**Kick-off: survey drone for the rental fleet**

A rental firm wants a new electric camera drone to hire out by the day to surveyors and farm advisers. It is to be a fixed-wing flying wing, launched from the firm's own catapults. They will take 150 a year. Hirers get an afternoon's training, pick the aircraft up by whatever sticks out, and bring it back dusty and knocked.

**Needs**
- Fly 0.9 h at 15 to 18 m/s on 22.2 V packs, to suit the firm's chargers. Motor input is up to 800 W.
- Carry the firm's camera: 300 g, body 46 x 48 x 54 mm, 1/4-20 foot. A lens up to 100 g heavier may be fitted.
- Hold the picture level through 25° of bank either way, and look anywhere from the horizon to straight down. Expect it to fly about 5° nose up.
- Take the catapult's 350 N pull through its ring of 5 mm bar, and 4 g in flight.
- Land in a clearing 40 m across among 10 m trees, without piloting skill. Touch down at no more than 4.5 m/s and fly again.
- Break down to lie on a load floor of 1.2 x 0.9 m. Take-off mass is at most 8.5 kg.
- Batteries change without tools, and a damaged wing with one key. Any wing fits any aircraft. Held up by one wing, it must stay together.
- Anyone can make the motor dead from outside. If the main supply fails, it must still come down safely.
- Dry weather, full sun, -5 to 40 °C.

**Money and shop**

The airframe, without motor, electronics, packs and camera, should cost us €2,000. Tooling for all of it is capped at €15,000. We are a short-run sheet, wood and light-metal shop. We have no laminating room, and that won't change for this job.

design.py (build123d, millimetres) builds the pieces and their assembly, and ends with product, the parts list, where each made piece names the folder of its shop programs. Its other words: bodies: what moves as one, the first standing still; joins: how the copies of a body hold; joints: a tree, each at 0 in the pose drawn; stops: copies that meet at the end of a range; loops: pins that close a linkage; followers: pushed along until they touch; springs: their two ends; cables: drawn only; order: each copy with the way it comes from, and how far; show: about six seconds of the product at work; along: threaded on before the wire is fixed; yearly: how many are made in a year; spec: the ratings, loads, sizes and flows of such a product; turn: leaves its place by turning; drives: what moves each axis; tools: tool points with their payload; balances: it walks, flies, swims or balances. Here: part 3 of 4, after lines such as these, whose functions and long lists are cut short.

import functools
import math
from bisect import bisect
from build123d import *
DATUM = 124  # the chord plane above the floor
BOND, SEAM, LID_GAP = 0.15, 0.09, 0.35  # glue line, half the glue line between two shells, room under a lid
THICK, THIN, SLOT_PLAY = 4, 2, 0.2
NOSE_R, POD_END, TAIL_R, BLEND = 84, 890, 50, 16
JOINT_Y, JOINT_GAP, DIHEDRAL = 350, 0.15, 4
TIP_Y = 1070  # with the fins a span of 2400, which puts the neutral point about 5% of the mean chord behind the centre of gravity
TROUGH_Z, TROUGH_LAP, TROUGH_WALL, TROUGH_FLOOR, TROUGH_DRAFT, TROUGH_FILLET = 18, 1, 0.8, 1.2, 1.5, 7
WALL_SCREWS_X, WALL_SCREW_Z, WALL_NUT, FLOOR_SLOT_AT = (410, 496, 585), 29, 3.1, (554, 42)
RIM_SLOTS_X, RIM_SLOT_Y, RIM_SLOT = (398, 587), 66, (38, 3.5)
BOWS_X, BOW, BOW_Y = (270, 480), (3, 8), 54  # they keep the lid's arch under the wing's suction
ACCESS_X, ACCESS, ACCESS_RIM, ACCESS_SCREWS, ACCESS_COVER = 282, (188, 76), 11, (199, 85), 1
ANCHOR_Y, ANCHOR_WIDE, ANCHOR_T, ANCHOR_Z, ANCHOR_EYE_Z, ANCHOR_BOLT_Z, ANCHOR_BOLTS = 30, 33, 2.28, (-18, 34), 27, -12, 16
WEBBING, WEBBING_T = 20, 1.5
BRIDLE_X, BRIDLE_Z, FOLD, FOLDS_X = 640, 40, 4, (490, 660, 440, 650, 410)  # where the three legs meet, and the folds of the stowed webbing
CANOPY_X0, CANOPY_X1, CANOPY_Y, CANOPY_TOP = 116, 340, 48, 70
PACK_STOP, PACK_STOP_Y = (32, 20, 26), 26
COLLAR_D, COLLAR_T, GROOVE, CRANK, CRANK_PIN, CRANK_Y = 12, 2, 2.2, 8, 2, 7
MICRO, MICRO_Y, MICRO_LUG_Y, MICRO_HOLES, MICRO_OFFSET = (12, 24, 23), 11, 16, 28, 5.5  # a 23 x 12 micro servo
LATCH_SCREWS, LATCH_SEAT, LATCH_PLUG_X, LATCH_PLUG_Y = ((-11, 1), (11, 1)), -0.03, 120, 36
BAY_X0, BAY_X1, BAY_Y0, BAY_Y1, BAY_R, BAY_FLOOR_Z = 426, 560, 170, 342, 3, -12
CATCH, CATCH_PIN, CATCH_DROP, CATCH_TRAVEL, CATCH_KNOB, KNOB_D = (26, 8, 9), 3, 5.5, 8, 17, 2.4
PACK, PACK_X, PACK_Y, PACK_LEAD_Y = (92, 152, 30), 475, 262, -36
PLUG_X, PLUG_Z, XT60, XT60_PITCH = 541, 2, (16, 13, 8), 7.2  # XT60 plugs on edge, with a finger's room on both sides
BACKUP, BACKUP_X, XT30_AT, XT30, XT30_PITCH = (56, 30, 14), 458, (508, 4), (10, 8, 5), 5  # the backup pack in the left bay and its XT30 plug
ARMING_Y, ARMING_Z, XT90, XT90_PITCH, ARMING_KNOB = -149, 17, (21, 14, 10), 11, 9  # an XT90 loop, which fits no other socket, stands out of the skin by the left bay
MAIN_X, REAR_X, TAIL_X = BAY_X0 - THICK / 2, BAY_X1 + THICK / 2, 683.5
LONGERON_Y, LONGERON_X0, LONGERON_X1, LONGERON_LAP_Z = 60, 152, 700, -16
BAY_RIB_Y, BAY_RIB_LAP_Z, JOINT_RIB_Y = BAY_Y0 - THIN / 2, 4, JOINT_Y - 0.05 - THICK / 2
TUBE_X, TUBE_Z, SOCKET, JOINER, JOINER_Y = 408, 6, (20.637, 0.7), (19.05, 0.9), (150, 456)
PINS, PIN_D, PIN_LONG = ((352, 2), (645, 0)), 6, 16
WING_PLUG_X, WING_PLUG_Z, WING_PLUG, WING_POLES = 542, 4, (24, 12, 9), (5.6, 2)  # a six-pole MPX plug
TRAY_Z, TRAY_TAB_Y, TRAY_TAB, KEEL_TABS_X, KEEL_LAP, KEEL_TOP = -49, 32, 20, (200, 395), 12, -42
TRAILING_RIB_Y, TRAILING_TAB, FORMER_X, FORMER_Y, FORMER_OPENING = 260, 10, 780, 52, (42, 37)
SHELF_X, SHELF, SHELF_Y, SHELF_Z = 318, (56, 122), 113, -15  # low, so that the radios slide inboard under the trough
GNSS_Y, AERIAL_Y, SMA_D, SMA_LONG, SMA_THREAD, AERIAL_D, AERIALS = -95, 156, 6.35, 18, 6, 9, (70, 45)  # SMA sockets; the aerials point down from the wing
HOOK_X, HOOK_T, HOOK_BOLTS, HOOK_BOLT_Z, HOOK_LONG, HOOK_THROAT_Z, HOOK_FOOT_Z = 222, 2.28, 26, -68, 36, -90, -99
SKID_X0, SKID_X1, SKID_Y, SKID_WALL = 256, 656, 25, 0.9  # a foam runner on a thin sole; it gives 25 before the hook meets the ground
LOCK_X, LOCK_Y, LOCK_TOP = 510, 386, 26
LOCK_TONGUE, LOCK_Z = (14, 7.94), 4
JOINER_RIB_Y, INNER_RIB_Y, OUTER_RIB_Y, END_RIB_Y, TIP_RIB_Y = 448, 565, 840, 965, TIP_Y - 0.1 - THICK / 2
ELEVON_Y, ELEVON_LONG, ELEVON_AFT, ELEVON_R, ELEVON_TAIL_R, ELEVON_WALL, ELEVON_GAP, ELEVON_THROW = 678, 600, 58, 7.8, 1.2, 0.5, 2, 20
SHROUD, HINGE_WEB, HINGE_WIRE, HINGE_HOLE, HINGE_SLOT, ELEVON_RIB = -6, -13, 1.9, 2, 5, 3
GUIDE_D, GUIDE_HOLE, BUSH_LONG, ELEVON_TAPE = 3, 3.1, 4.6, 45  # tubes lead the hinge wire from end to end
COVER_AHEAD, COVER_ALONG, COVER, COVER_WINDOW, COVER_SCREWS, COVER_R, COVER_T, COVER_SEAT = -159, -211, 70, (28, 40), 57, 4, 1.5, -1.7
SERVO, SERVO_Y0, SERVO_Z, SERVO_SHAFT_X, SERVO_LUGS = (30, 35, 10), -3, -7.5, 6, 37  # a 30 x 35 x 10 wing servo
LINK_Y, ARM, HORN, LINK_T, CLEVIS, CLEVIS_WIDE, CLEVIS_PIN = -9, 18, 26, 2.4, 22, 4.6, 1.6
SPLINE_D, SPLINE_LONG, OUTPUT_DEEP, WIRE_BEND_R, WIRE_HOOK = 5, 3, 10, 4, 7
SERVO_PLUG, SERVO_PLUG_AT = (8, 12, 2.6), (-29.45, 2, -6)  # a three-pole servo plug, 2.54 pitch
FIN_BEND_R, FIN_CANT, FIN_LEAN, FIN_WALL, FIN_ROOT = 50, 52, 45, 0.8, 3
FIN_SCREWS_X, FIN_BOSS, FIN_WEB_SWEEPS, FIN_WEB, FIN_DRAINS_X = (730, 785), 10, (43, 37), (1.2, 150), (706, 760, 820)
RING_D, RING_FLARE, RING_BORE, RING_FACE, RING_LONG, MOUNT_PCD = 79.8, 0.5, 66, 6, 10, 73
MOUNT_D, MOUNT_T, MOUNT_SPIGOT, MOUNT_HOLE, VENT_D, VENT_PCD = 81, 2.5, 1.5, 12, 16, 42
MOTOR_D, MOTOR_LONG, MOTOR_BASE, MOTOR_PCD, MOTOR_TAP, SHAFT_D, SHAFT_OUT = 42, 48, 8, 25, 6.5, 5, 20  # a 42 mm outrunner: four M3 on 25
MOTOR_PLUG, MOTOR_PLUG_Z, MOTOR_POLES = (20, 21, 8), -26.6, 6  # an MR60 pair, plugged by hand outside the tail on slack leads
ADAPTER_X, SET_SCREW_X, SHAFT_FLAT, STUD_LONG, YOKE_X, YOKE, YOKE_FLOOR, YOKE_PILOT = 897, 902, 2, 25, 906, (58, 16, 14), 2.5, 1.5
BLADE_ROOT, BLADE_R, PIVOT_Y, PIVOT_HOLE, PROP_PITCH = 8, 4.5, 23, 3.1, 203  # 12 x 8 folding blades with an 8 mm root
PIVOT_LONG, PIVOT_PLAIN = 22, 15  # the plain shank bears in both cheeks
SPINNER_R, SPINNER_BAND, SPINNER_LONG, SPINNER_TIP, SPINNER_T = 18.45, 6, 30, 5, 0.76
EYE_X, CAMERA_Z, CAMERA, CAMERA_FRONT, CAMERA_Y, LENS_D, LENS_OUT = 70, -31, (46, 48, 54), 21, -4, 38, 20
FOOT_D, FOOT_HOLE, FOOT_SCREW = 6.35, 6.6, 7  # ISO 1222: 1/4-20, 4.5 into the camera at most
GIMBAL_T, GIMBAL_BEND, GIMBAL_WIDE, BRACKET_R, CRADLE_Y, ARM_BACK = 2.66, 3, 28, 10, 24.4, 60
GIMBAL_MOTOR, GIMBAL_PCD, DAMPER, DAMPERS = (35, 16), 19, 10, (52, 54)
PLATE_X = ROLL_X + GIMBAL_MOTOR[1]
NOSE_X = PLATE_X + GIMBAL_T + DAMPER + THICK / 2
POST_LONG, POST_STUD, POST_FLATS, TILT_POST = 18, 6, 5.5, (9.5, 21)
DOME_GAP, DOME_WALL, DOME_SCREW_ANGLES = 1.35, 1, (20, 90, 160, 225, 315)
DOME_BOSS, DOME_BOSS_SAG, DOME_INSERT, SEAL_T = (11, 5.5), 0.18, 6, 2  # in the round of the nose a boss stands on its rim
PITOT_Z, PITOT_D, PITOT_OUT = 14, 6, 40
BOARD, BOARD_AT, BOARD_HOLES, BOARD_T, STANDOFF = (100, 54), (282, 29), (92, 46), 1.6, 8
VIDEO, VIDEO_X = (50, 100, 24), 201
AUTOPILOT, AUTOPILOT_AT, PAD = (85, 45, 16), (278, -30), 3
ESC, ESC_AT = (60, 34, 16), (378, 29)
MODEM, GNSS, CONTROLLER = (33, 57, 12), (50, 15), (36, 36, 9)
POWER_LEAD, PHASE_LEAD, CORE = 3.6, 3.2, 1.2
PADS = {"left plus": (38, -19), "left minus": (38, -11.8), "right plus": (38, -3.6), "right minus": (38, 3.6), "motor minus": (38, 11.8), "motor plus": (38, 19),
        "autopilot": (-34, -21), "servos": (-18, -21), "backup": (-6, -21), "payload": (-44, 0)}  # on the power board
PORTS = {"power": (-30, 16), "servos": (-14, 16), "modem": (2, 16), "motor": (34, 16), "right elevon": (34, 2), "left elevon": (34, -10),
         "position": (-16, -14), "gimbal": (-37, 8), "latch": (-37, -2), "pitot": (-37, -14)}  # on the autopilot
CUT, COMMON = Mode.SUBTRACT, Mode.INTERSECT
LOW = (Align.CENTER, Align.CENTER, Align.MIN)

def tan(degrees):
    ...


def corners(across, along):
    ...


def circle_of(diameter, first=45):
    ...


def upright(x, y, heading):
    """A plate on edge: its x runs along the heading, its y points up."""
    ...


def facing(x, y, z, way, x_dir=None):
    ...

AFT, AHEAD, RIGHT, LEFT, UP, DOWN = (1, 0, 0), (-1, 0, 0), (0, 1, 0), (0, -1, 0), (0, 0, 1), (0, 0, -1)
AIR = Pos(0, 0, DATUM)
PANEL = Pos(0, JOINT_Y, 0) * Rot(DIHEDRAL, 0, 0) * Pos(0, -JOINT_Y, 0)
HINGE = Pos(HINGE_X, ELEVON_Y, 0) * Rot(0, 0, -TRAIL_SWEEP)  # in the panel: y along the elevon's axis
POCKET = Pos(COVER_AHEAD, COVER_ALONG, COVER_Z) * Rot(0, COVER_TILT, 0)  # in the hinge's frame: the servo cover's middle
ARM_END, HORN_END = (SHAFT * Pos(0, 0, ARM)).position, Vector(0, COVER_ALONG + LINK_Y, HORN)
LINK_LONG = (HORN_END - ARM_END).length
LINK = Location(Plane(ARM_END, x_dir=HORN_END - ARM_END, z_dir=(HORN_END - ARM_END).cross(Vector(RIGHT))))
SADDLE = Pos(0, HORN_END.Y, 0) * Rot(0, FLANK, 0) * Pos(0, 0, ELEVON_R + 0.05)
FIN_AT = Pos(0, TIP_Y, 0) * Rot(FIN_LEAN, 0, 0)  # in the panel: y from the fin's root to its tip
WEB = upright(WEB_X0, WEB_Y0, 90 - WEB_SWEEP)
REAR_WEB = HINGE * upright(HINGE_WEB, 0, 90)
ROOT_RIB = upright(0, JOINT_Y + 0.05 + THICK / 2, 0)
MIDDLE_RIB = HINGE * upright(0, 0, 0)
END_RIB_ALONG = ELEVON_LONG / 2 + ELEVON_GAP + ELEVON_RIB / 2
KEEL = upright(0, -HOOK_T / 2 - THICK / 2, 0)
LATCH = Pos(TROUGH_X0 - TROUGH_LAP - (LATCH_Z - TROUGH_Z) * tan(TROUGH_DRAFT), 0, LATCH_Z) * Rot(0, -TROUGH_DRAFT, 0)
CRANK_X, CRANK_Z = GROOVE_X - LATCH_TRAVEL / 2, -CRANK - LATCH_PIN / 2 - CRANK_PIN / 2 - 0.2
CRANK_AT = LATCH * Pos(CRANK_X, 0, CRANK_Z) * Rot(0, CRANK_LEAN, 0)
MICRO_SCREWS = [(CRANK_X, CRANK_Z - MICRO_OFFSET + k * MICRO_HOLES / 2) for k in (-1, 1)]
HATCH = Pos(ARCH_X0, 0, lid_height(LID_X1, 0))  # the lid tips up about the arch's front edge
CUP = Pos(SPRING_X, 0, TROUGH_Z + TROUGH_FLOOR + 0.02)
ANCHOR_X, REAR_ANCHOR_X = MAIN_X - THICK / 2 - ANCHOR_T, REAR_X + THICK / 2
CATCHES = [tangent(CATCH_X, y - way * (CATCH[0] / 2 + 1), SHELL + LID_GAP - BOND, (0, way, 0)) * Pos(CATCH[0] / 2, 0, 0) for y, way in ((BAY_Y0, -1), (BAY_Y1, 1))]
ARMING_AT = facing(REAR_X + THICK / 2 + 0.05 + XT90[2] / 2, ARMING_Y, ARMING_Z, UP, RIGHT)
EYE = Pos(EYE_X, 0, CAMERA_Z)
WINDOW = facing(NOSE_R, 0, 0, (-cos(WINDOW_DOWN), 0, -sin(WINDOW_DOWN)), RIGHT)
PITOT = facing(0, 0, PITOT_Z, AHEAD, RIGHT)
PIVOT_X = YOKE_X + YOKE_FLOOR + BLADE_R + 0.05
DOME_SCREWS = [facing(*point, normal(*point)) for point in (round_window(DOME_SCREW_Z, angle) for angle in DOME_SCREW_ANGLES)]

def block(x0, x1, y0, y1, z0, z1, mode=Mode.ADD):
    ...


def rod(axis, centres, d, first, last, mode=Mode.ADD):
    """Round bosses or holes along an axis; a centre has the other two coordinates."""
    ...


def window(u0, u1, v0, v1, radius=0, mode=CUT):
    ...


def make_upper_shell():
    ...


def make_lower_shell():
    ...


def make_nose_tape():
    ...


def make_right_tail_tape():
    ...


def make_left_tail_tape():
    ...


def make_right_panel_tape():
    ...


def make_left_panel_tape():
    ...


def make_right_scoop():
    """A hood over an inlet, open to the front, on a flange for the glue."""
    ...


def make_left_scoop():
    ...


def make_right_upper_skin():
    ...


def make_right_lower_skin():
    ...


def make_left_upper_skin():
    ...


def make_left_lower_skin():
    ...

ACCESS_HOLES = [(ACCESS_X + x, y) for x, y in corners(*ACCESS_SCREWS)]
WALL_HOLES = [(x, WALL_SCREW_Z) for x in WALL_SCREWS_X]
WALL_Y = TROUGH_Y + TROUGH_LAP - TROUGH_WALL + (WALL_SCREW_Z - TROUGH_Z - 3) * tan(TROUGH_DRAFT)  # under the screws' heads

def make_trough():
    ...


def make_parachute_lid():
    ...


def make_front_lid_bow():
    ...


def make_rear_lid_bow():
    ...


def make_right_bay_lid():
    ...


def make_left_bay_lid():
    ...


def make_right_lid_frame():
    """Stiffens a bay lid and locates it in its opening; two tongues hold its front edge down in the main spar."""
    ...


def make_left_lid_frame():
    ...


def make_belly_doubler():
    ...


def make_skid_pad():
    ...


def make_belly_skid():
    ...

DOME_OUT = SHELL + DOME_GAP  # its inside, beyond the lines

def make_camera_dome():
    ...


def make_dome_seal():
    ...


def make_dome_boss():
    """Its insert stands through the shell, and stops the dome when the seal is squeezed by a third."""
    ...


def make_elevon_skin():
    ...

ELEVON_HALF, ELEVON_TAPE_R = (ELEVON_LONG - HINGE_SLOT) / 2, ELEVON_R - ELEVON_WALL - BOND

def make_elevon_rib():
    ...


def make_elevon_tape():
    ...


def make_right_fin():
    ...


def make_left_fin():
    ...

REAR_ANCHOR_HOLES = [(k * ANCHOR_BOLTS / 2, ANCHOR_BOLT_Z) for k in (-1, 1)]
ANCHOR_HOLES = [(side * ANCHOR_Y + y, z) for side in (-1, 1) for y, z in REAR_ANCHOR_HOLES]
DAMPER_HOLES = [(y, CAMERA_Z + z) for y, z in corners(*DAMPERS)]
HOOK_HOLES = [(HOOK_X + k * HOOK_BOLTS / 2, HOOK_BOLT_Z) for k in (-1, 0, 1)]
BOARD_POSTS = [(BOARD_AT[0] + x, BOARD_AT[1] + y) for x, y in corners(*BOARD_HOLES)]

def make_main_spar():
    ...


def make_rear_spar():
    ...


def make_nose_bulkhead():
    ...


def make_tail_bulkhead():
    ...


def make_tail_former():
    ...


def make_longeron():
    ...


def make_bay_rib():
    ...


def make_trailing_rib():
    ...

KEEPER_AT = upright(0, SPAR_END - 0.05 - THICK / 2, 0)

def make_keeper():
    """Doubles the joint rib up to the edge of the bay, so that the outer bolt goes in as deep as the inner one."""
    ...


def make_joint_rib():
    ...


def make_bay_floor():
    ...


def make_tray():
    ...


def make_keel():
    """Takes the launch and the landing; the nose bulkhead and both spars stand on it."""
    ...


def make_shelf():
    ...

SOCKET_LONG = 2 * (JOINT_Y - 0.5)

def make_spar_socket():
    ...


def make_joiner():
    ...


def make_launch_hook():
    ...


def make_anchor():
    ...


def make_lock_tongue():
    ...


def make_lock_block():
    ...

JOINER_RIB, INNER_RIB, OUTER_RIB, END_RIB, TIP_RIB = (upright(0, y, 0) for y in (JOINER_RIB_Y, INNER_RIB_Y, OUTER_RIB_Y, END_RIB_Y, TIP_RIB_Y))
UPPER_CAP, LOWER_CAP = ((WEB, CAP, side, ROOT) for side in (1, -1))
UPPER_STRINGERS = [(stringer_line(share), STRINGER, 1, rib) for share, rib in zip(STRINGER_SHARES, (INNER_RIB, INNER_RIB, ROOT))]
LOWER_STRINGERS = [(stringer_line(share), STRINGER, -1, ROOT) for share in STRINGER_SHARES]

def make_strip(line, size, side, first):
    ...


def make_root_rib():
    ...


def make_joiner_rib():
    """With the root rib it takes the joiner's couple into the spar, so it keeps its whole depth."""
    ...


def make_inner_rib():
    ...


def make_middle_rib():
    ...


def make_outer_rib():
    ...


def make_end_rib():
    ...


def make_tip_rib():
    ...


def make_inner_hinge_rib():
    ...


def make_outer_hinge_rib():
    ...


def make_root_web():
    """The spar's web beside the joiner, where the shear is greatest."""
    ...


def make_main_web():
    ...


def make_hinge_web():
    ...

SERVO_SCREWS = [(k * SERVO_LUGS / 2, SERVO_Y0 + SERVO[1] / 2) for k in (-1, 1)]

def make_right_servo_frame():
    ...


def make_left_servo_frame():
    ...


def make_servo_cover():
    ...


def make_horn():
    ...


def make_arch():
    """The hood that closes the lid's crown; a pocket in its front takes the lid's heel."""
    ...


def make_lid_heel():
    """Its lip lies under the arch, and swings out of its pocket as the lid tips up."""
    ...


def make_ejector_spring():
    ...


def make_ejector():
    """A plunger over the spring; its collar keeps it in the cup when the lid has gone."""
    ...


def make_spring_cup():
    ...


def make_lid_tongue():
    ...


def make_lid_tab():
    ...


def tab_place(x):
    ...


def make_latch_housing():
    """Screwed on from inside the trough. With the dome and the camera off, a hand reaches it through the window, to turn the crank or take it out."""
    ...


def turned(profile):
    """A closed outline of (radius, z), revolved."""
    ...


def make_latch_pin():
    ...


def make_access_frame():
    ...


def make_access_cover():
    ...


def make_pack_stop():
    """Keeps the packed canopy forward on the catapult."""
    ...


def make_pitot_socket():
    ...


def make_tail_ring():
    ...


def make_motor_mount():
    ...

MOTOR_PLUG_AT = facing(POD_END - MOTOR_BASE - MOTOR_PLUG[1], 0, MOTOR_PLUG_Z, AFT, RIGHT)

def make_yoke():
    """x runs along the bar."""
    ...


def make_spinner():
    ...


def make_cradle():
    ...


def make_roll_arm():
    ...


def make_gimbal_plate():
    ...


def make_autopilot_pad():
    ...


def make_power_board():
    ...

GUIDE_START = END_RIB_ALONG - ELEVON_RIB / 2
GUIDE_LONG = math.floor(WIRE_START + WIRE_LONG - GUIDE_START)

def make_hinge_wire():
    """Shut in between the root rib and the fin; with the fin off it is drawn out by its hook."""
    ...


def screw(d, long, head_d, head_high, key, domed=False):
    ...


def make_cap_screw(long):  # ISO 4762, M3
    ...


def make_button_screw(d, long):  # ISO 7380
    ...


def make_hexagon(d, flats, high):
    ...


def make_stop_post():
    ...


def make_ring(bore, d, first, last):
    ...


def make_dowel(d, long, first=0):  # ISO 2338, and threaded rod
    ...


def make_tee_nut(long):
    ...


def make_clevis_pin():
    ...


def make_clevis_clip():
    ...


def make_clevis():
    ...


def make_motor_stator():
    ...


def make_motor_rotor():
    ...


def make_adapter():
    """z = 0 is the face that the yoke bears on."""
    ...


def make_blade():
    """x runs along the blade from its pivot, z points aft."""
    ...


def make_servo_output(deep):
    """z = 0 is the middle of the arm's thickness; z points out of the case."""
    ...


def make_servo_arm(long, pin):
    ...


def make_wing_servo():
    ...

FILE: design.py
def make_micro_servo():
    """Built in the latch's frame, on the crank's axis."""
    with BuildPart() as case:
        block(-MICRO[0] / 2, MICRO[0] / 2, MICRO_Y + 1, MICRO_Y + MICRO[1], -MICRO_OFFSET - MICRO[2] / 2, MICRO[2] / 2 - MICRO_OFFSET)
        block(-MICRO[0] / 2, MICRO[0] / 2, MICRO_LUG_Y, MICRO_LUG_Y + 2.5, -MICRO_OFFSET - MICRO_HOLES / 2 - 2.4, MICRO_HOLES / 2 + 2.4 - MICRO_OFFSET)
        rod("y", [(0, z - CRANK_Z) for _, z in MICRO_SCREWS], 2.3, 0, 30, CUT)
        rod("y", [(0, 0)], SPLINE_D + 0.06, 0, CRANK_Y + LINK_T / 2 + OUTPUT_DEEP + 0.05, CUT)
    return case.part


def make_gimbal_stator():
    with BuildPart() as stator:
        Cylinder(GIMBAL_MOTOR[0] / 2, 5, align=LOW)
        rod("z", [(0, 0)], 28, 5, GIMBAL_MOTOR[1] - 5)
        rod("z", [(0, 0)], 8.06, 0, GIMBAL_MOTOR[1], CUT)
        rod("z", circle_of(GIMBAL_PCD), 2.5, 0, 4, CUT)
    return stator.part


def make_gimbal_rotor():
    r, top = GIMBAL_MOTOR[0] / 2, GIMBAL_MOTOR[1]
    with BuildPart() as rotor:
        add(turned([(2.5, top), (r - 1, top), (r, top - 1), (r, 5.3), (14.3, 5.3), (14.3, top - 4.9), (4, top - 4.9), (4, 1), (2.5, 1)]))
        rod("z", circle_of(GIMBAL_PCD), 2.5, top - 4, top, CUT)
    return rotor.part


def make_damper():
    with BuildPart() as damper:
        add(turned([(0, 0), (5, 0), (5, 3), (3.8, DAMPER / 2), (5, DAMPER - 3), (5, DAMPER), (0, DAMPER)]))
        rod("z", [(0, 0)], 3, 0, 4.2, CUT)
        rod("z", [(0, 0)], 3, DAMPER - 4.2, DAMPER, CUT)
    return damper.part


def make_camera():
    """Looks along -x; its foot is underneath."""
    tall, wide, deep = CAMERA
    with BuildPart() as camera:
        block(-CAMERA_FRONT, deep - CAMERA_FRONT, -wide / 2, wide / 2, -tall / 2, tall / 2)
        fillet(camera.edges().filter_by(Axis.X), 4)
        rod("x", [(0, 0)], LENS_D, -CAMERA_FRONT - LENS_OUT, 0)
        rod("x", [(0, 0)], LENS_D - 6, -CAMERA_FRONT - LENS_OUT, 1.5 - CAMERA_FRONT - LENS_OUT, CUT)
        rod("z", [(0, 0)], FOOT_D, -tall / 2, 6 - tall / 2, CUT)  # 1/4-20
    return camera.part


# ---------------------------------------------------------------- bought electrics and soft goods
def make_case(size, ribs=0):
    """An avionics case on z = 0, with cooling ribs along x."""
    with BuildPart() as case:
        with BuildSketch():
            RectangleRounded(*size[:2], 3)
        extrude(amount=size[2])
        chamfer(case.edges().group_by(Axis.Z)[-1], 1)
        if ribs:
            with Locations((0, 0, size[2])), GridLocations(0, (size[1] - 6) / ribs, 1, ribs):
                Box(size[0] - 22, 2, 8, mode=CUT)
    return case.part


def make_gnss():
    with BuildPart() as puck:
        Cylinder(GNSS[0] / 2, GNSS[1], align=LOW)
        fillet(puck.edges().group_by(Axis.Z)[-1], 5)
    return puck.part


def make_aerial_socket():
    """z = 0 is the shelf's top; the coax enters the elbow from inboard."""
    with BuildPart() as socket:
        block(-4, 4, -4, 4, 0, 8)
        rod("z", [(0, 0)], SMA_D, -SMA_LONG, 0)
    return socket.part


def make_aerial(long):
    """z = 0 is the socket's end."""
    r = AERIAL_D / 2
    return turned([(0, 0), (SMA_D / 2, 0), (SMA_D / 2, SMA_THREAD), (r, SMA_THREAD), (r, -8), (3, -14), (2.5, SMA_THREAD + 2 - long), (1.5, SMA_THREAD - long), (0, SMA_THREAD - long)])


def make_pitot():
    return turned([(0, -24), (PITOT_D / 2, -24), (PITOT_D / 2, 10), (2, 14), (2, PITOT_OUT - 2), (0.6, PITOT_OUT), (0.6, 10), (0, 10)])


def make_pack():
    with BuildPart() as pack:
        Box(*PACK)
        fillet(pack.edges(), 3)
        block(PACK[0] / 2, PACK[0] / 2 + 2, PACK_LEAD_Y - 8, PACK_LEAD_Y + 8, -8, 8)
    return pack.part


def make_pack_strap():
    with BuildPart() as strap:
        with BuildSketch(Plane.XZ):
            window(-PACK[0] / 2 - WEBBING_T - 0.05, PACK[0] / 2 + WEBBING_T + 0.05, -THIN - WEBBING_T, PACK[2] + WEBBING_T, WEBBING_T, Mode.ADD)
            window(-PACK[0] / 2 - 0.05, PACK[0] / 2 + 0.05, -THIN, PACK[2])
        extrude(amount=WEBBING / 2, both=True)
    return strap.part


def plug_pair(size, poles, pin, male):
    """Half of a keyed plug pair; they meet at z = 0 and the pins point to -z."""
    wide, long, high = size
    with BuildPart() as half:
        with BuildSketch() as face:
            Rectangle(wide, high)
            chamfer(face.vertices().group_by(Axis.X)[0], high / 6)  # the key
        extrude(amount=long if male else -long)
        rod("z", poles, pin if male else pin - 0.04, -6, 0, Mode.ADD if male else CUT)
    return half.part


def shrouded_pair(size, poles, pitch, pin, male):
    """Half of a keyed power plug pair. The live half is the female one: its nose, above z = 0, goes into the shroud round the pins."""
    wide, long, high = size
    nose, centres = 2 * pin, [((k - (poles - 1) / 2) * pitch, 0) for k in range(poles)]
    with BuildSketch() as face:
        Rectangle(wide, high)
        chamfer(face.vertices().group_by(Axis.X)[0], high / 6)  # the key
    with BuildPart() as half:
        extrude(face.sketch, long if male else -long)
        with BuildSketch():
            add(face.sketch)
            offset(amount=-0.6 if male else -0.7, kind=Kind.INTERSECTION)
        extrude(amount=nose + 0.1 * male, mode=CUT if male else Mode.ADD)
        rod("z", centres, pin if male else pin - 0.04, 1 if male else 0, nose + 0.1, Mode.ADD if male else CUT)
    return half.part


def make_xt60(male):
    return shrouded_pair(XT60, 2, XT60_PITCH, 3.5, male)


def make_xt90(male):
    return shrouded_pair(XT90, 2, XT90_PITCH, 4.5, male)


def make_arming_plug():
    with BuildPart() as plug:
        add(make_xt90(True))
        with BuildSketch(Plane.XZ):
            window(-XT90[0] / 2 + 2, XT90[0] / 2 - 2, XT90[1] - 4, XT90[1] + ARMING_KNOB, 5, Mode.ADD)
        extrude(amount=XT90[2] / 2 - 1, both=True)  # the grip over its loop
    return plug.part


def make_xt30(male):
    return shrouded_pair(XT30, 2, XT30_PITCH, 2, male)


def make_motor_plug(male):
    return shrouded_pair(MOTOR_PLUG, 3, MOTOR_POLES, 3.5, male)


def make_servo_plug(male):
    return plug_pair(SERVO_PLUG, [(2.54 * k, 0) for k in (-1, 0, 1)], 0.7, male)


def make_wing_plug(male):
    return plug_pair(WING_PLUG, [(WING_POLES[0] * i, WING_POLES[1] * k) for i in (-1, 0, 1) for k in (-1, 1)], 1.5, male)


def make_catch_body():
    with BuildPart() as body:
        block(-CATCH[0], 0, -CATCH[1] / 2, CATCH[1] / 2, -CATCH[2], 0)
        fillet(body.edges().filter_by(Axis.X).group_by(Axis.Z)[0], 3)
        rod("x", [(0, -CATCH_DROP)], CATCH_PIN + 0.06, 2 - CATCH[0], 0, CUT)
        with BuildSketch():
            with Locations((CATCH_TRAVEL / 2 - CATCH_KNOB, 0)):
                SlotCenterToCenter(CATCH_TRAVEL, KNOB_D + 0.06)
        extrude(amount=-CATCH_DROP, mode=CUT)
    return body.part


def make_catch_bolt():
    with BuildPart() as bolt:
        rod("x", [(0, -CATCH_DROP)], CATCH_PIN, CATCH_TRAVEL - CATCH_KNOB - 3, CATCH_TRAVEL - 1)
        chamfer(bolt.edges().filter_by(GeomType.CIRCLE).group_by(Axis.X)[-1], 0.6)
        rod("z", [(CATCH_TRAVEL - CATCH_KNOB, 0)], KNOB_D, -CATCH_DROP, 3.5)
    return bolt.part


def make_canopy():
    half = [(CANOPY_Y - 8, COVER_TOP), (CANOPY_Y + 3, 38), (CANOPY_Y + 3, 55), (CANOPY_Y / 2, CANOPY_TOP)]
    with BuildPart() as canopy:
        with BuildSketch(Plane.YZ.offset(CANOPY_X0)) as section:
            Polygon(*half, *[(-y, z) for y, z in half[::-1]], align=None)
            fillet(section.vertices(), 10)
        extrude(amount=CANOPY_X1 - CANOPY_X0)
        fillet(canopy.edges().group_by(Axis.X)[0] + canopy.edges().group_by(Axis.X)[-1], 7)
        block(CANOPY_X0 + 12, CANOPY_X1, -WEBBING / 2 - 1, WEBBING / 2 + 1, 0, COVER_TOP + WEBBING_T, CUT)  # it lies on the riser's end
    return canopy.part


def stowed(anchor_x, *line):
    """Webbing seen from the side: a loop round an anchor's bar, and a folded run."""
    t, bar = WEBBING_T, (anchor_x - 0.05, anchor_x + ANCHOR_T + 0.05, ANCHOR_EYE_Z + 1.95, ANCHOR_Z[1] + 0.05)
    with BuildSketch(Plane.XZ) as side:
        with BuildLine():
            FilletPolyline(*line, radius=0.45 * FOLD)
        trace(line_width=t)
        window(bar[0] - t, bar[1] + t, bar[2] - t, bar[3] + t, t, Mode.ADD)
        window(*bar)
    return side.sketch


def make_riser():
    """Three legs of about 230 meet over the centre of gravity; a metre of riser from there keeps the lines behind the propeller.
    It is stowed under and behind the canopy, so that nothing lies over the canopy or its tether."""
    leg, *folds = FOLDS_X
    eye, floor, half = ANCHOR_EYE_Z + 4, COVER_TOP + WEBBING_T / 2, WEBBING / 2
    zigzag = [(x, BRIDLE_Z + FOLD * (k + up)) for k, x in enumerate(folds) for up in (0, 1)][:-1]
    plan = [(0, ANCHOR_Y + half), (ANCHOR_X + 12, ANCHOR_Y + half), (BRIDLE_X, half), (BRIDLE_X, -half), (ANCHOR_X + 12, ANCHOR_Y - half), (0, ANCHOR_Y - half)]
    with BuildPart() as legs:
        extrude(stowed(ANCHOR_X, (ANCHOR_X + ANCHOR_T + 1, eye), (ANCHOR_X + 40, BRIDLE_Z), (BRIDLE_X, BRIDLE_Z)), 60, both=True)
        with BuildSketch():
            Polygon(*plan, align=None)
            mirror(about=Plane.XZ)
        extrude(amount=90, mode=COMMON)
    with BuildPart() as riser:
        extrude(stowed(REAR_ANCHOR_X, (REAR_ANCHOR_X - 1, eye), (leg, floor), (leg, BRIDLE_Z - FOLD), (REAR_ANCHOR_X, BRIDLE_Z - 2.5), (BRIDLE_X - 30, BRIDLE_Z - 2.5), (BRIDLE_X - 10, BRIDLE_Z),
                       *zigzag, (CANOPY_X1 + 40, floor), (CANOPY_X0 + 14, floor)), half, both=True)
        add(legs.part)
    return riser.part


# ---------------------------------------------------------------- where the copies stand
def mirrored(place, flat=False):
    """The place of the left copy; a flat piece is turned over."""
    plane, image = Plane(place), lambda v: Vector(v.X, -v.Y, v.Z)
    return Location(Plane(image(plane.origin), x_dir=image(plane.x_dir), z_dir=image(plane.z_dir) * (-1 if flat else 1)))


def put(piece, *places):
    return [AIR * place * piece for place in places]


def both(piece, *places, flat=False):
    """The right copies, then the left ones."""
    return put(piece, *places, *[mirrored(place, flat) for place in places])


def on(place, points, z, way=UP):
    return [place * facing(*point, z, way, AFT) for point in points]


ELEVON = PANEL * HINGE
SERVO_BAY = ELEVON * POCKET
OUTPUT = SERVO_BAY * facing(SERVO_SHAFT_X, LINK_Y, SERVO_Z, LEFT, UP)
PUSHROD = ELEVON * LINK
CLEVISES = [PUSHROD * facing(x, 0, 0, UP, (way, 0, 0)) * Rot(90, 0, 0) for x, way in ((0, 1), (LINK_LONG, -1))]
CLEVIS_PINS = [PUSHROD * facing(x, -CLEVIS_WIDE / 2, 0, LEFT, UP) for x in (0, LINK_LONG)]
ALONG_ROD = PUSHROD * facing(0, 0, 0, AFT, UP)
ROD_LONG = 5 * round((LINK_LONG - 28) / 5)
ELEVON_RIBS = [ELEVON_RIB / 2 - ELEVON_LONG / 2, HORN_END.Y, -(HINGE_SLOT + ELEVON_RIB) / 2, (HINGE_SLOT + ELEVON_RIB) / 2, ELEVON_LONG / 4, ELEVON_LONG / 2 - ELEVON_RIB / 2]
ELEVON_HALVES = [ELEVON * Pos(0, k * (ELEVON_HALF + HINGE_SLOT) / 2, 0) for k in (-1, 1)]
ELEVON_SERVO_PLUG = SERVO_BAY * facing(*SERVO_PLUG_AT, LEFT, AFT)
TAIL = facing(POD_END, 0, 0, AFT, RIGHT)
HUB = facing(YOKE_X, 0, 0, AFT, RIGHT)
BLADES = [HUB * Rot(0, 0, turn) * Pos(PIVOT_Y, 0, PIVOT_X - YOKE_X) for turn in (0, 180)]
CRANK_HUB = CRANK_AT * facing(0, CRANK_Y + LINK_T / 2, 0, LEFT, UP)
ROLL_MOTOR = facing(PLATE_X, 0, CAMERA_Z, AHEAD, RIGHT)
TILT_MOTOR = EYE * facing(0, CRADLE_Y + GIMBAL_MOTOR[1], 0, LEFT, AFT)
MOTOR_SCREWS = circle_of(GIMBAL_PCD)
DAMPER_AT = [facing(PLATE_X + GIMBAL_T, y, z, AFT) for y, z in DAMPER_HOLES]
DAMPER_FRONTS = [at * facing(0, 0, -GIMBAL_T, DOWN) for at in DAMPER_AT]  # the left two take the roll posts, the right two screws
TILT_POST_AT = TILT_MOTOR * Pos(*TILT_POST, 0)
ANCHOR_BOLT_AT = [facing(ANCHOR_X, y, z, AHEAD) for y, z in ANCHOR_HOLES]
REAR_BOLT_AT = [facing(REAR_ANCHOR_X + ANCHOR_T, y, z, AFT) for y, z in REAR_ANCHOR_HOLES]
HOOK_BOLT_AT = [facing(x, HOOK_T / 2, z, RIGHT) for x, z in HOOK_HOLES]
BOLT_ENDS = [at * facing(0, 0, -grip, DOWN) for bolts, grip in ((ANCHOR_BOLT_AT, ANCHOR_T + THICK), (HOOK_BOLT_AT, HOOK_T + THICK), (REAR_BOLT_AT, ANCHOR_T + THICK)) for at in bolts]
XT60_AT = facing(PLUG_X, BAY_Y0 + 4, PLUG_Z, LEFT, DOWN)  # XT60 and XT30 have minus at the chamfered side, which is up
BACKUP_PLUG_AT = facing(XT30_AT[0], -BAY_Y0, XT30_AT[1], RIGHT, DOWN)
WING_PLUG_AT = facing(WING_PLUG_X, JOINT_Y, WING_PLUG_Z, RIGHT, AFT)
ON_TRAY = Pos(0, 0, TRAY_Z)
BOARD_Z = TRAY_Z + STANDOFF
COVER_TOP = TROUGH_Z + TROUGH_FLOOR + ACCESS_COVER
FRAME_TOP = TROUGH_Z - 0.05
CONTROLLER_AT = facing(NOSE_X + THICK / 2, 0, CAMERA_Z + 3, AFT, RIGHT)
LATCH_PLUG_AT = facing(LATCH_PLUG_X, LATCH_PLUG_Y, FRAME_TOP - SERVO_PLUG[2] / 2, AHEAD, RIGHT)
SERVO_PLUGS = [ELEVON_SERVO_PLUG, mirrored(ELEVON_SERVO_PLUG), LATCH_PLUG_AT]
AERIAL_AT = Pos(SHELF_X, AERIAL_Y, SHELF_Z + THIN / 2)

if __name__ == "__main__":
    assembly = Compound(children=[
        *put(make_lower_shell(), Pos()),  # Lower shell
        *put(make_upper_shell(), Pos()),  # Upper shell
        *put(make_nose_tape(), Pos()),  # Nose tape
        *put(make_right_tail_tape(), Pos()),  # Right tail tape
        *put(make_left_tail_tape(), Pos()),  # Left tail tape
        *put(make_belly_doubler(), Pos()),  # Belly doubler
        *both(make_skid_pad(), upright(0, SKID_Y / 2, 0), flat=True),  # Skid pad
        *put(make_belly_skid(), Pos()),  # Belly skid
        *put(make_right_scoop(), Pos()),  # Right scoop
        *put(make_left_scoop(), Pos()),  # Left scoop

        *put(make_camera_dome(), WINDOW),  # Camera dome
        *put(make_dome_seal(), WINDOW),  # Dome seal
        *put(make_dome_boss(), *[at * Pos(0, 0, -BOND - (DOME_BOSS_SAG if at.position.X < NOSE_R else 0)) for at in DOME_SCREWS]),  # Dome boss
        *put(make_ring(2.5, 3.5, -DOME_INSERT, 0), *[at * Pos(0, 0, DOME_OUT - 0.05) for at in DOME_SCREWS]),  # Dome insert
        *put(make_button_screw(2.5, 6), *[at * Pos(0, 0, DOME_OUT + DOME_WALL) for at in DOME_SCREWS]),  # Dome screw
        *put(make_trough(), Pos()),  # Trough
        *both(make_button_screw(3, 6), *[facing(x, WALL_Y, z, LEFT) for x, z in WALL_HOLES]),  # Wall screw
        *both(make_tee_nut(WALL_NUT), *[facing(x, LONGERON_Y + THIN / 2, z, RIGHT) for x, z in WALL_HOLES]),  # Wall nut
        *put(make_main_spar(), upright(MAIN_X, 0, 90)),  # Main spar
        *put(make_rear_spar(), upright(REAR_X, 0, 90)),  # Rear spar
        *put(make_nose_bulkhead(), upright(NOSE_X, 0, 90)),  # Nose bulkhead
        *put(make_tail_bulkhead(), upright(TAIL_X, 0, 90)),  # Tail bulkhead
        *put(make_tail_former(), upright(FORMER_X, 0, 90)),  # Tail former
        *both(make_longeron(), upright(0, LONGERON_Y, 0), flat=True),  # Longeron
        *both(make_bay_rib(), upright(0, BAY_RIB_Y, 0), flat=True),  # Bay rib
        *both(make_joint_rib(), upright(0, JOINT_RIB_Y, 0), flat=True),  # Joint rib
        *both(make_keeper(), KEEPER_AT, flat=True),  # Keeper
        *both(make_trailing_rib(), upright(0, TRAILING_RIB_Y, 0), flat=True),  # Trailing rib
        *both(make_bay_floor(), Pos(0, 0, BAY_FLOOR_Z - THIN / 2), flat=True),  # Bay floor
        *put(make_tray(), Pos(0, 0, TRAY_Z - THIN / 2)),  # Tray
        *put(make_keel(), KEEL),  # Keel
        *both(make_shelf(), Pos(SHELF_X, SHELF_Y, SHELF_Z), flat=True),  # Shelf
        *put(make_spar_socket(), facing(TUBE_X, -SOCKET_LONG / 2, TUBE_Z, RIGHT)),  # Spar socket
        *put(make_launch_hook(), upright(HOOK_X, 0, 0)),  # Launch hook
        *put(make_anchor(), *[upright(x + ANCHOR_T / 2, y, 90) for x, y in ((ANCHOR_X, ANCHOR_Y), (ANCHOR_X, -ANCHOR_Y), (REAR_ANCHOR_X, 0))]),  # Anchor
        *put(make_cap_screw(12), *ANCHOR_BOLT_AT, *HOOK_BOLT_AT, *REAR_BOLT_AT),  # Frame bolt
        *put(make_ring(3.2, 7, 0, 0.5), *BOLT_ENDS),  # Frame washer
        *put(make_hexagon(3, 5.5, 4), *[end * Pos(0, 0, 0.5) for end in BOLT_ENDS]),  # Frame nut
        *both(make_lock_tongue(), Pos(LOCK_X, 0, LOCK_Z), flat=True),  # Lock tongue
        *both(make_button_screw(5, 25), Pos(LOCK_X, LOCK_Y, LOCK_TOP)),  # Lock screw
        *put(make_pitot_socket(), PITOT),  # Pitot socket
        *put(make_pitot(), PITOT),  # Pitot probe

        *put(make_right_upper_skin(), PANEL),  # Right upper skin
        *put(make_right_lower_skin(), PANEL),  # Right lower skin
        *put(make_left_upper_skin(), mirrored(PANEL)),  # Left upper skin
        *put(make_left_lower_skin(), mirrored(PANEL)),  # Left lower skin
        *put(make_right_panel_tape(), PANEL),  # Right panel tape
        *put(make_left_panel_tape(), mirrored(PANEL)),  # Left panel tape
        *put(make_right_fin(), PANEL * FIN_AT),  # Right fin
        *put(make_left_fin(), mirrored(PANEL * FIN_AT)),  # Left fin
        *both(make_cap_screw(8), *[PANEL * facing(x, TIP_Y + FIN_ROOT, 0, RIGHT) for x in FIN_SCREWS_X]),  # Fin screw
        *both(make_tee_nut(THICK - 0.2), *[PANEL * facing(x, TIP_RIB_Y - THICK / 2, 0, LEFT) for x in FIN_SCREWS_X]),  # Tee nut
        *both(make_root_rib(), ROOT_RIB, flat=True),  # Root rib
        *both(make_joiner_rib(), PANEL * JOINER_RIB, flat=True),  # Joiner rib
        *both(make_inner_rib(), PANEL * INNER_RIB, flat=True),  # Inner rib
        *both(make_middle_rib(), PANEL * MIDDLE_RIB, flat=True),  # Middle rib
        *both(make_outer_rib(), PANEL * OUTER_RIB, flat=True),  # Outer rib
        *both(make_end_rib(), PANEL * END_RIB, flat=True),  # End rib
        *both(make_tip_rib(), PANEL * TIP_RIB, flat=True),  # Tip rib
        *both(make_inner_hinge_rib(), ELEVON * upright(0, -END_RIB_ALONG, 0), flat=True),  # Inner hinge rib
        *both(make_outer_hinge_rib(), ELEVON * upright(0, END_RIB_ALONG, 0), flat=True),  # Outer hinge rib
        *both(make_root_web(), PANEL * WEB, flat=True),  # Root web
        *both(make_main_web(), PANEL * WEB, flat=True),  # Main web
        *both(make_hinge_web(), PANEL * REAR_WEB, flat=True),  # Hinge web
        *both(make_strip(*UPPER_CAP), PANEL * WEB, flat=True),  # Upper spar cap
        *both(make_strip(*LOWER_CAP), PANEL * WEB, flat=True),  # Lower spar cap
        *both(make_strip(*UPPER_STRINGERS[0]), PANEL * UPPER_STRINGERS[0][0], flat=True),  # Upper front stringer
        *both(make_strip(*UPPER_STRINGERS[1]), PANEL * UPPER_STRINGERS[1][0], flat=True),  # Upper middle stringer
        *both(make_strip(*UPPER_STRINGERS[2]), PANEL * UPPER_STRINGERS[2][0], flat=True),  # Upper rear stringer
        *both(make_strip(*LOWER_STRINGERS[0]), PANEL * LOWER_STRINGERS[0][0], flat=True),  # Lower front stringer
        *both(make_strip(*LOWER_STRINGERS[1]), PANEL * LOWER_STRINGERS[1][0], flat=True),  # Lower middle stringer
        *both(make_strip(*LOWER_STRINGERS[2]), PANEL * LOWER_STRINGERS[2][0], flat=True),  # Lower rear stringer
        *both(make_joiner(), facing(TUBE_X, JOINER_Y[0], TUBE_Z, RIGHT)),  # Joiner
        *both(make_dowel(PIN_D, PIN_LONG), *[facing(x, JOINT_Y + THICK, z, LEFT) for x, z in PINS]),  # Alignment pin
        *put(make_lock_block(), Pos(LOCK_X, 0, 0), Pos(LOCK_X, 0, 0) * Rot(0, 0, 180)),  # Lock block
        *both(make_wing_plug(False), WING_PLUG_AT),  # Wing socket
        *both(make_wing_plug(True), WING_PLUG_AT),  # Wing plug

        *both(make_elevon_skin(), ELEVON, ELEVON * Rot(180, 0, 0)),  # Elevon skin
        *both(make_elevon_rib(), *[ELEVON * upright(0, along, 0) for along in ELEVON_RIBS], flat=True),  # Elevon rib
        *both(make_elevon_tape(), *ELEVON_HALVES),  # Elevon tape
        *both(make_ring(HINGE_HOLE, GUIDE_D, -ELEVON_HALF / 2, ELEVON_HALF / 2), *[half * facing(0, 0, 0, RIGHT) for half in ELEVON_HALVES]),  # Hinge tube
        *both(make_ring(HINGE_HOLE, GUIDE_D, 0, BUSH_LONG), *[ELEVON * facing(0, along, 0, LEFT) for along in (-GUIDE_START, BUSH_LONG / 2)]),  # Hinge bush
        *both(make_ring(HINGE_HOLE, GUIDE_D, 0, GUIDE_LONG), ELEVON * facing(0, GUIDE_START, 0, RIGHT)),  # Wire guide
        *both(make_horn(), ELEVON * SADDLE),  # Horn
        *both(make_hinge_wire(), ELEVON, flat=True),  # Hinge wire
        *put(make_right_servo_frame(), SERVO_BAY),  # Right servo frame
        *put(make_left_servo_frame(), mirrored(SERVO_BAY)),  # Left servo frame
        *both(make_servo_cover(), SERVO_BAY * Pos(0, 0, COVER_SEAT + COVER_T / 2)),  # Servo cover
        *both(make_ring(2.5, 3.5, -4, 0), *on(SERVO_BAY, corners(COVER_SCREWS, COVER_SCREWS), COVER_SEAT)),  # Cover insert
        *both(make_button_screw(2.5, 5), *on(SERVO_BAY, corners(COVER_SCREWS, COVER_SCREWS), COVER_SEAT + COVER_T)),  # Cover screw
        *both(make_wing_servo(), SERVO_BAY * Pos(0, 0, SERVO_Z), flat=True),  # Wing servo
        *put(make_servo_plug(True), *SERVO_PLUGS),  # Servo plug
        *put(make_servo_plug(False), *SERVO_PLUGS),  # Servo socket
        *both(make_servo_output(OUTPUT_DEEP), OUTPUT),  # Wing servo output
        *both(make_ring(2, 3, -3, 0), *on(SERVO_BAY, SERVO_SCREWS, SERVO_Z - 1)),  # Servo insert
        *both(screw(2, 5, 3.8, 2, 1.5), *on(SERVO_BAY, SERVO_SCREWS, SERVO_Z + 1)),  # Servo screw
        *both(make_servo_arm(ARM, CLEVIS_PIN + 0.05), OUTPUT),  # Servo arm
        *both(make_button_screw(2.5, 5), OUTPUT * Pos(0, 0, LINK_T / 2)),  # Arm screw
        *both(make_clevis(), *CLEVISES),  # Clevis
        *both(make_clevis_pin(), *CLEVIS_PINS),  # Clevis pin
        *both(make_clevis_clip(), *CLEVIS_PINS),  # Clevis clip
        *both(make_dowel(2.5, ROD_LONG, -ROD_LONG), ALONG_ROD * Pos(0, 0, (LINK_LONG + ROD_LONG) / 2)),  # Pushrod
        *both(make_hexagon(2.5, 5, 2), *[ALONG_ROD * Pos(0, 0, z) for z in (CLEVIS, LINK_LONG - CLEVIS - 2)]),  # Rod nut
        *both(make_ring(2.6, 4, CLEVIS + 2.1, LINK_LONG - CLEVIS - 2.1), ALONG_ROD),  # Rod sleeve

        *put(make_tail_ring(), TAIL),  # Tail ring
        *put(make_motor_mount(), TAIL),  # Motor mount
        *put(make_cap_screw(8), *on(TAIL, circle_of(MOUNT_PCD), MOUNT_T)),  # Mount screw
        *put(make_cap_screw(8), *on(TAIL, circle_of(MOTOR_PCD), MOUNT_T)),  # Motor screw
        *put(make_motor_stator(), TAIL),  # Motor stator
        *put(make_motor_rotor(), TAIL),  # Motor rotor
        *put(make_motor_plug(True), MOTOR_PLUG_AT),  # Motor plug
        *put(make_motor_plug(False), MOTOR_PLUG_AT),  # Motor socket
        *put(make_adapter(), HUB),  # Adapter
        *put(make_dowel(4, 6, -6), facing(SET_SCREW_X, 0, SHAFT_FLAT + 6, UP)),  # Set screw
        *put(make_yoke(), HUB),  # Yoke
        *put(make_hexagon(8, 13, 9.2), HUB * Pos(0, 0, YOKE[2] + YOKE_PILOT)),  # Hub nut
        *put(make_blade(), *BLADES),  # Blade
        *put(make_cap_screw(PIVOT_LONG), *[blade * facing(0, YOKE[1] / 2, 0, RIGHT) for blade in BLADES]),  # Pivot screw
        *put(make_hexagon(3, 5.5, 4), *[blade * facing(0, -YOKE[1] / 2, 0, LEFT) for blade in BLADES]),  # Pivot nut
        *put(make_spinner(), HUB * facing(0, 0, YOKE[2] + SPINNER_LONG, DOWN)),  # Spinner
        *put(make_button_screw(3, 8), HUB * Pos(0, 0, YOKE[2] + SPINNER_LONG)),  # Spinner screw

        *put(make_parachute_lid(), Pos()),  # Parachute lid
        *put(make_lid_heel(), HATCH),  # Lid heel
        *put(make_lid_tongue(), Pos()),  # Lid tongue
        *put(make_lid_tab(), *[tab_place(x) for x in RIM_SLOTS_X], *[mirrored(tab_place(x)) * Rot(0, 0, 180) for x in RIM_SLOTS_X]),  # Lid tab
        *put(make_front_lid_bow(), upright(BOWS_X[0], 0, 90)),  # Front lid bow
        *put(make_rear_lid_bow(), upright(BOWS_X[1], 0, 90)),  # Rear lid bow
        *put(make_arch(), Pos()),  # Arch
        *put(make_spring_cup(), CUP),  # Spring cup
        *put(make_ejector(), CUP),  # Ejector
        *put(make_ejector_spring(), CUP),  # Ejector spring
        *put(make_latch_housing(), LATCH),  # Latch housing
        *put(make_ring(3, 4, -4, 0), *[LATCH * facing(LATCH_SEAT, y, z, AFT) for y, z in LATCH_SCREWS]),  # Latch insert
        *put(make_button_screw(3, 6), *[LATCH * facing(TROUGH_WALL - LATCH_SEAT, y, z, AFT) for y, z in LATCH_SCREWS]),  # Latch screw
        *put(make_latch_pin(), LATCH * facing(0, 0, 0, AFT)),  # Latch pin
        *put(make_micro_servo(), LATCH * Pos(CRANK_X, 0, CRANK_Z)),  # Latch servo
        *put(make_servo_output(OUTPUT_DEEP), CRANK_HUB),  # Latch servo output
        *put(screw(2.2, 9.5, 4.2, 1.83, 1.5, True), *[LATCH * facing(x, MICRO_LUG_Y, z, LEFT) for x, z in MICRO_SCREWS]),  # Latch servo screw
        *put(make_servo_arm(CRANK, CRANK_PIN + 0.03), CRANK_HUB),  # Crank
        *put(make_button_screw(2.5, 5), CRANK_HUB * Pos(0, 0, LINK_T / 2)),  # Crank screw
        *put(make_dowel(CRANK_PIN, 12), CRANK_HUB * Pos(CRANK, 0, -LINK_T / 2)),  # Crank pin
        *put(make_access_frame(), Pos(ACCESS_X, 0, FRAME_TOP)),  # Access frame
        *put(make_ring(3, 4, -4, 0), *on(Pos(), ACCESS_HOLES, FRAME_TOP)),  # Access insert
        *put(make_access_cover(), Pos(ACCESS_X, 0, COVER_TOP - ACCESS_COVER / 2)),  # Access cover
        *put(make_button_screw(3, 6), *on(Pos(), ACCESS_HOLES, COVER_TOP)),  # Access screw
        *both(make_pack_stop(), Pos(0, 0, COVER_TOP + 0.05) * upright(CANOPY_X1 + 0.5, PACK_STOP_Y, 0), flat=True),  # Pack stop
        *put(make_canopy(), Pos()),  # Canopy
        *put(make_riser(), Pos()),  # Riser

        *put(make_right_bay_lid(), Pos()),  # Right bay lid
        *put(make_left_bay_lid(), Pos()),  # Left bay lid
        *put(make_right_lid_frame(), Pos()),  # Right lid frame
        *put(make_left_lid_frame(), Pos()),  # Left lid frame
        *both(make_catch_body(), *CATCHES),  # Catch body
        *both(make_catch_bolt(), *CATCHES),  # Catch bolt
        *both(make_pack(), Pos(PACK_X, PACK_Y, BAY_FLOOR_Z + PACK[2] / 2), flat=True),  # Battery
        *both(make_pack_strap(), Pos(PACK_X, PACK_Y, BAY_FLOOR_Z)),  # Battery strap
        *both(make_xt60(True), XT60_AT),  # Power socket
        *both(make_xt60(False), XT60_AT),  # Battery plug
        *put(make_xt90(False), ARMING_AT),  # Arming socket
        *put(make_arming_plug(), ARMING_AT),  # Arming plug
        *put(make_case(BACKUP), facing(BACKUP_X, -BAY_Y0, BAY_FLOOR_Z + BACKUP[1] / 2, LEFT, AFT)),  # Backup battery
        *put(make_xt30(True), BACKUP_PLUG_AT),  # Backup socket
        *put(make_xt30(False), BACKUP_PLUG_AT),  # Backup plug

        *put(make_gimbal_plate(), facing(PLATE_X + GIMBAL_T / 2, 0, CAMERA_Z, AFT, RIGHT)),  # Gimbal plate
        *put(make_damper(), *DAMPER_AT),  # Damper
        *put(make_button_screw(3, 6), *DAMPER_FRONTS[2:]),  # Damper front screw
        *put(make_stop_post(), *DAMPER_FRONTS[:2], TILT_POST_AT),  # Stop post
        *put(make_hexagon(3, 5.5, 2.4), TILT_POST_AT * facing(0, 0, -GIMBAL_T, DOWN)),  # Post nut
        *put(make_ring(3.2, 7, 0, 0.5), *[at * Pos(0, 0, DAMPER + THICK) for at in DAMPER_AT]),  # Damper washer
        *put(make_button_screw(3, 8), *[at * Pos(0, 0, DAMPER + THICK + 0.5) for at in DAMPER_AT]),  # Damper rear screw
        *put(make_gimbal_stator(), ROLL_MOTOR, TILT_MOTOR),  # Gimbal stator
        *put(make_gimbal_rotor(), ROLL_MOTOR, TILT_MOTOR),  # Gimbal rotor
        *put(make_button_screw(2.5, 6), *on(ROLL_MOTOR, MOTOR_SCREWS, -GIMBAL_T, DOWN), *on(TILT_MOTOR, MOTOR_SCREWS, -GIMBAL_T, DOWN)),  # Stator screw
        *put(make_button_screw(2.5, 6), *[at for motor in (ROLL_MOTOR, TILT_MOTOR) for at in on(motor, MOTOR_SCREWS, GIMBAL_MOTOR[1] + GIMBAL_T)]),  # Rotor screw
        *put(make_roll_arm(), TILT_MOTOR * Pos(0, 0, -GIMBAL_T)),  # Roll arm
        *put(make_cradle(), EYE * facing(0, CRADLE_Y, 0, LEFT, DOWN)),  # Cradle
        *put(make_camera(), EYE * Pos(0, CAMERA_Y, 0)),  # Camera
        *put(screw(FOOT_D, FOOT_SCREW, 11, 3.3, 4, True), EYE * facing(0, CAMERA_Y, -CAMERA[0] / 2 - GIMBAL_T, DOWN)),  # Camera screw

        *put(make_case(CONTROLLER), CONTROLLER_AT),  # Gimbal controller
        *put(make_case(VIDEO, 16), ON_TRAY * Pos(VIDEO_X, 0, 0)),  # Video unit
        *put(make_autopilot_pad(), ON_TRAY * Pos(*AUTOPILOT_AT, PAD / 2)),  # Autopilot pad
        *put(make_case(AUTOPILOT), ON_TRAY * Pos(*AUTOPILOT_AT, PAD)),  # Autopilot
        *put(make_case(ESC, 6), ON_TRAY * Pos(*ESC_AT, 0)),  # Motor controller
        *put(make_case(MODEM), Pos(SHELF_X, SHELF_Y, SHELF_Z + THIN / 2)),  # Modem
        *put(make_gnss(), Pos(SHELF_X, GNSS_Y, SHELF_Z + THIN / 2)),  # Satellite receiver
        *both(make_aerial_socket(), AERIAL_AT),  # Aerial socket
        *put(make_aerial(AERIALS[0]), AERIAL_AT * Pos(0, 0, -SMA_LONG)),  # Aerial
        *put(make_aerial(AERIALS[1]), mirrored(AERIAL_AT) * Pos(0, 0, -SMA_LONG)),  # Video aerial
        *put(make_power_board(), Pos(*BOARD_AT, BOARD_Z)),  # Power board
        *put(make_hexagon(3, 5.5, STANDOFF), *on(Pos(), BOARD_POSTS, TRAY_Z)),  # Standoff
        *put(make_button_screw(3, 5), *on(Pos(), BOARD_POSTS, TRAY_Z - THIN, DOWN)),  # Standoff screw
        *put(make_button_screw(3, 5), *on(Pos(), BOARD_POSTS, BOARD_Z + BOARD_T)),  # Board screw
    ])


# ---------------------------------------------------------------- the product
HANDS = (("right", 1), ("left", -1))
CORES = ((-1, "white"), (0, "red"), (1, "brown"))  # a servo plug's order: signal, plus, ground
WHITE, BLACK, STEEL = "white plastic", "black plastic", "stainless steel 304"


def made(material, finish, *names, **more):
    return {name: {"folder": name.lower().replace(" ", "_"), "material": material, "finish": finish, **more} for name in names}


def standard(size, *names, finish=None):
    return {name: {"bought": size, **({"finish": finish} if finish else {})} for name in names}


def bought(what, finish, grams, *threads, **more):
    return {"bought": what, "finish": finish, "grams": grams, **({"threads": list(threads)} if threads else {}), **more}


def thread(d, first, last, centre=(0, 0), male=False):
    return {"male": male, "d": d, "pitch": {2.5: 0.45, 3: 0.5, 4: 0.7, 5: 0.8, FOOT_D: 1.27, 8: 1.25}[d], "from": [*centre, first], "to": [*centre, last]}


def sma(first, last, male=False):
    return {**thread(FOOT_D, first, last, male=male), "pitch": 0.706}  # SMA: 1/4-36


def copies(name, count=1, side=1):
    """The copies on the right, or on the left."""
    return [f"{name}-{k + 1 + count * (side < 0)}" for k in range(count)]


def one(name, side=1):
    return name if name[-1].isdigit() else copies(name, 1, side)[0]


def join(how, name, *others, side=1):
    return [[one(name, side), one(other, side), how] for other in others]


def spot(place, side=1):
    x, y, z = place.position
    return [round(x, 3), round(side * y, 3), round(z + DATUM, 3)]


def way(place, local, side=1):
    x, y, z = (place * Pos(local)).position - place.position
    return [round(x, 5), round(side * y, 5), round(z, 5)]


def hinge(name, carrier, place, local, side=1, **more):
    return {"name": name, "type": "hinge", "on": carrier, "moves": name, "at": spot(place, side), "axis": [side * k for k in way(place, local, side)], **more}


def slide(name, carrier, place, local, side=1, **more):
    return {"name": name, "type": "slide", "on": carrier, "moves": name, "at": spot(place, side), "axis": way(place, local, side), **more}


def step(names, comes_from=None, travel=30, side=1, **more):
    names = [name if name[0] == "@" else one(name, side) for name in ([names] if isinstance(names, str) else names)]
    return {"put": names, **({"from": list(comes_from), "travel": travel} if comes_from else {}), **more}


def group(name, *moves):
    return {"group": name, "steps": list(moves)}


def cable(d, finish, *bends, side=1, ends_on="airframe"):
    """A lead along straights with rounded corners; its last corner rides on the body that it ends on."""
    points = [Vector(spot(bend if isinstance(bend, Location) else Pos(bend), side)) for bend in bends]
    runs = [b - a for a, b in zip(points, points[1:])]
    room = [run.length / (1 if k in (0, len(runs) - 1) else 2) for k, run in enumerate(runs)]
    stops = [(points[0], runs[0])]
    for k, (a, b) in enumerate(zip(runs, runs[1:])):
        reach = min(max(5 * d * tan(a.get_angle(b) / 2), 4 * d), room[k], room[k + 1])
        stops += [(points[k + 1] - a.normalized() * reach, a), (points[k + 1] + b.normalized() * reach, b)]
    stops.append((points[-1], runs[-1]))
    stops = [stop for stop, before in zip(stops, [None] + stops) if not before or (stop[0] - before[0]).length > 0.01]
    return {"d": d, "finish": finish + " rubber", "through": [[ends_on if k >= len(stops) - 3 else "airframe", [round(v, 2) for v in point], [round(v, 3) for v in run.normalized()]]
                                                                for k, (point, run) in enumerate(stops)]}


def over(d, finish, start, end, z):
    """Up from one socket and down into another."""
    return cable(d, finish, start, (*start[:2], z), (*end[:2], z), end)


def wing_pole(k, y):
    """A point in line with one of the wing plug's upper poles, y outboard of the joint."""
    return WING_PLUG_X + WING_POLES[0] * k, JOINT_Y + y, WING_PLUG_Z + WING_POLES[1]


def three_cores(*bends, side=1, from_poles=()):
    """A servo lead; its cores lie side by side at both ends, unless they start on the wing plug's poles."""
    ends = (len(bends) - 1,) if from_poles else (0, len(bends) - 1)
    return [cable(CORE, finish, *[wing_pole(k, y) for y in from_poles], *[bend * Pos(1.3 * k, 0, 0 if n in ends else 0.6 * k) for n, bend in enumerate(bends)], side=side) for k, finish in CORES]


def pad(name):
    return BOARD_AT[0] + PADS[name][0], BOARD_AT[1] + PADS[name][1], BOARD_Z + BOARD_T


def port(name):
    return AUTOPILOT_AT[0] + PORTS[name][0], AUTOPILOT_AT[1] + PORTS[name][1], TRAY_Z + PAD + AUTOPILOT[2]


def above(point, z):
    return point[0], point[1], z
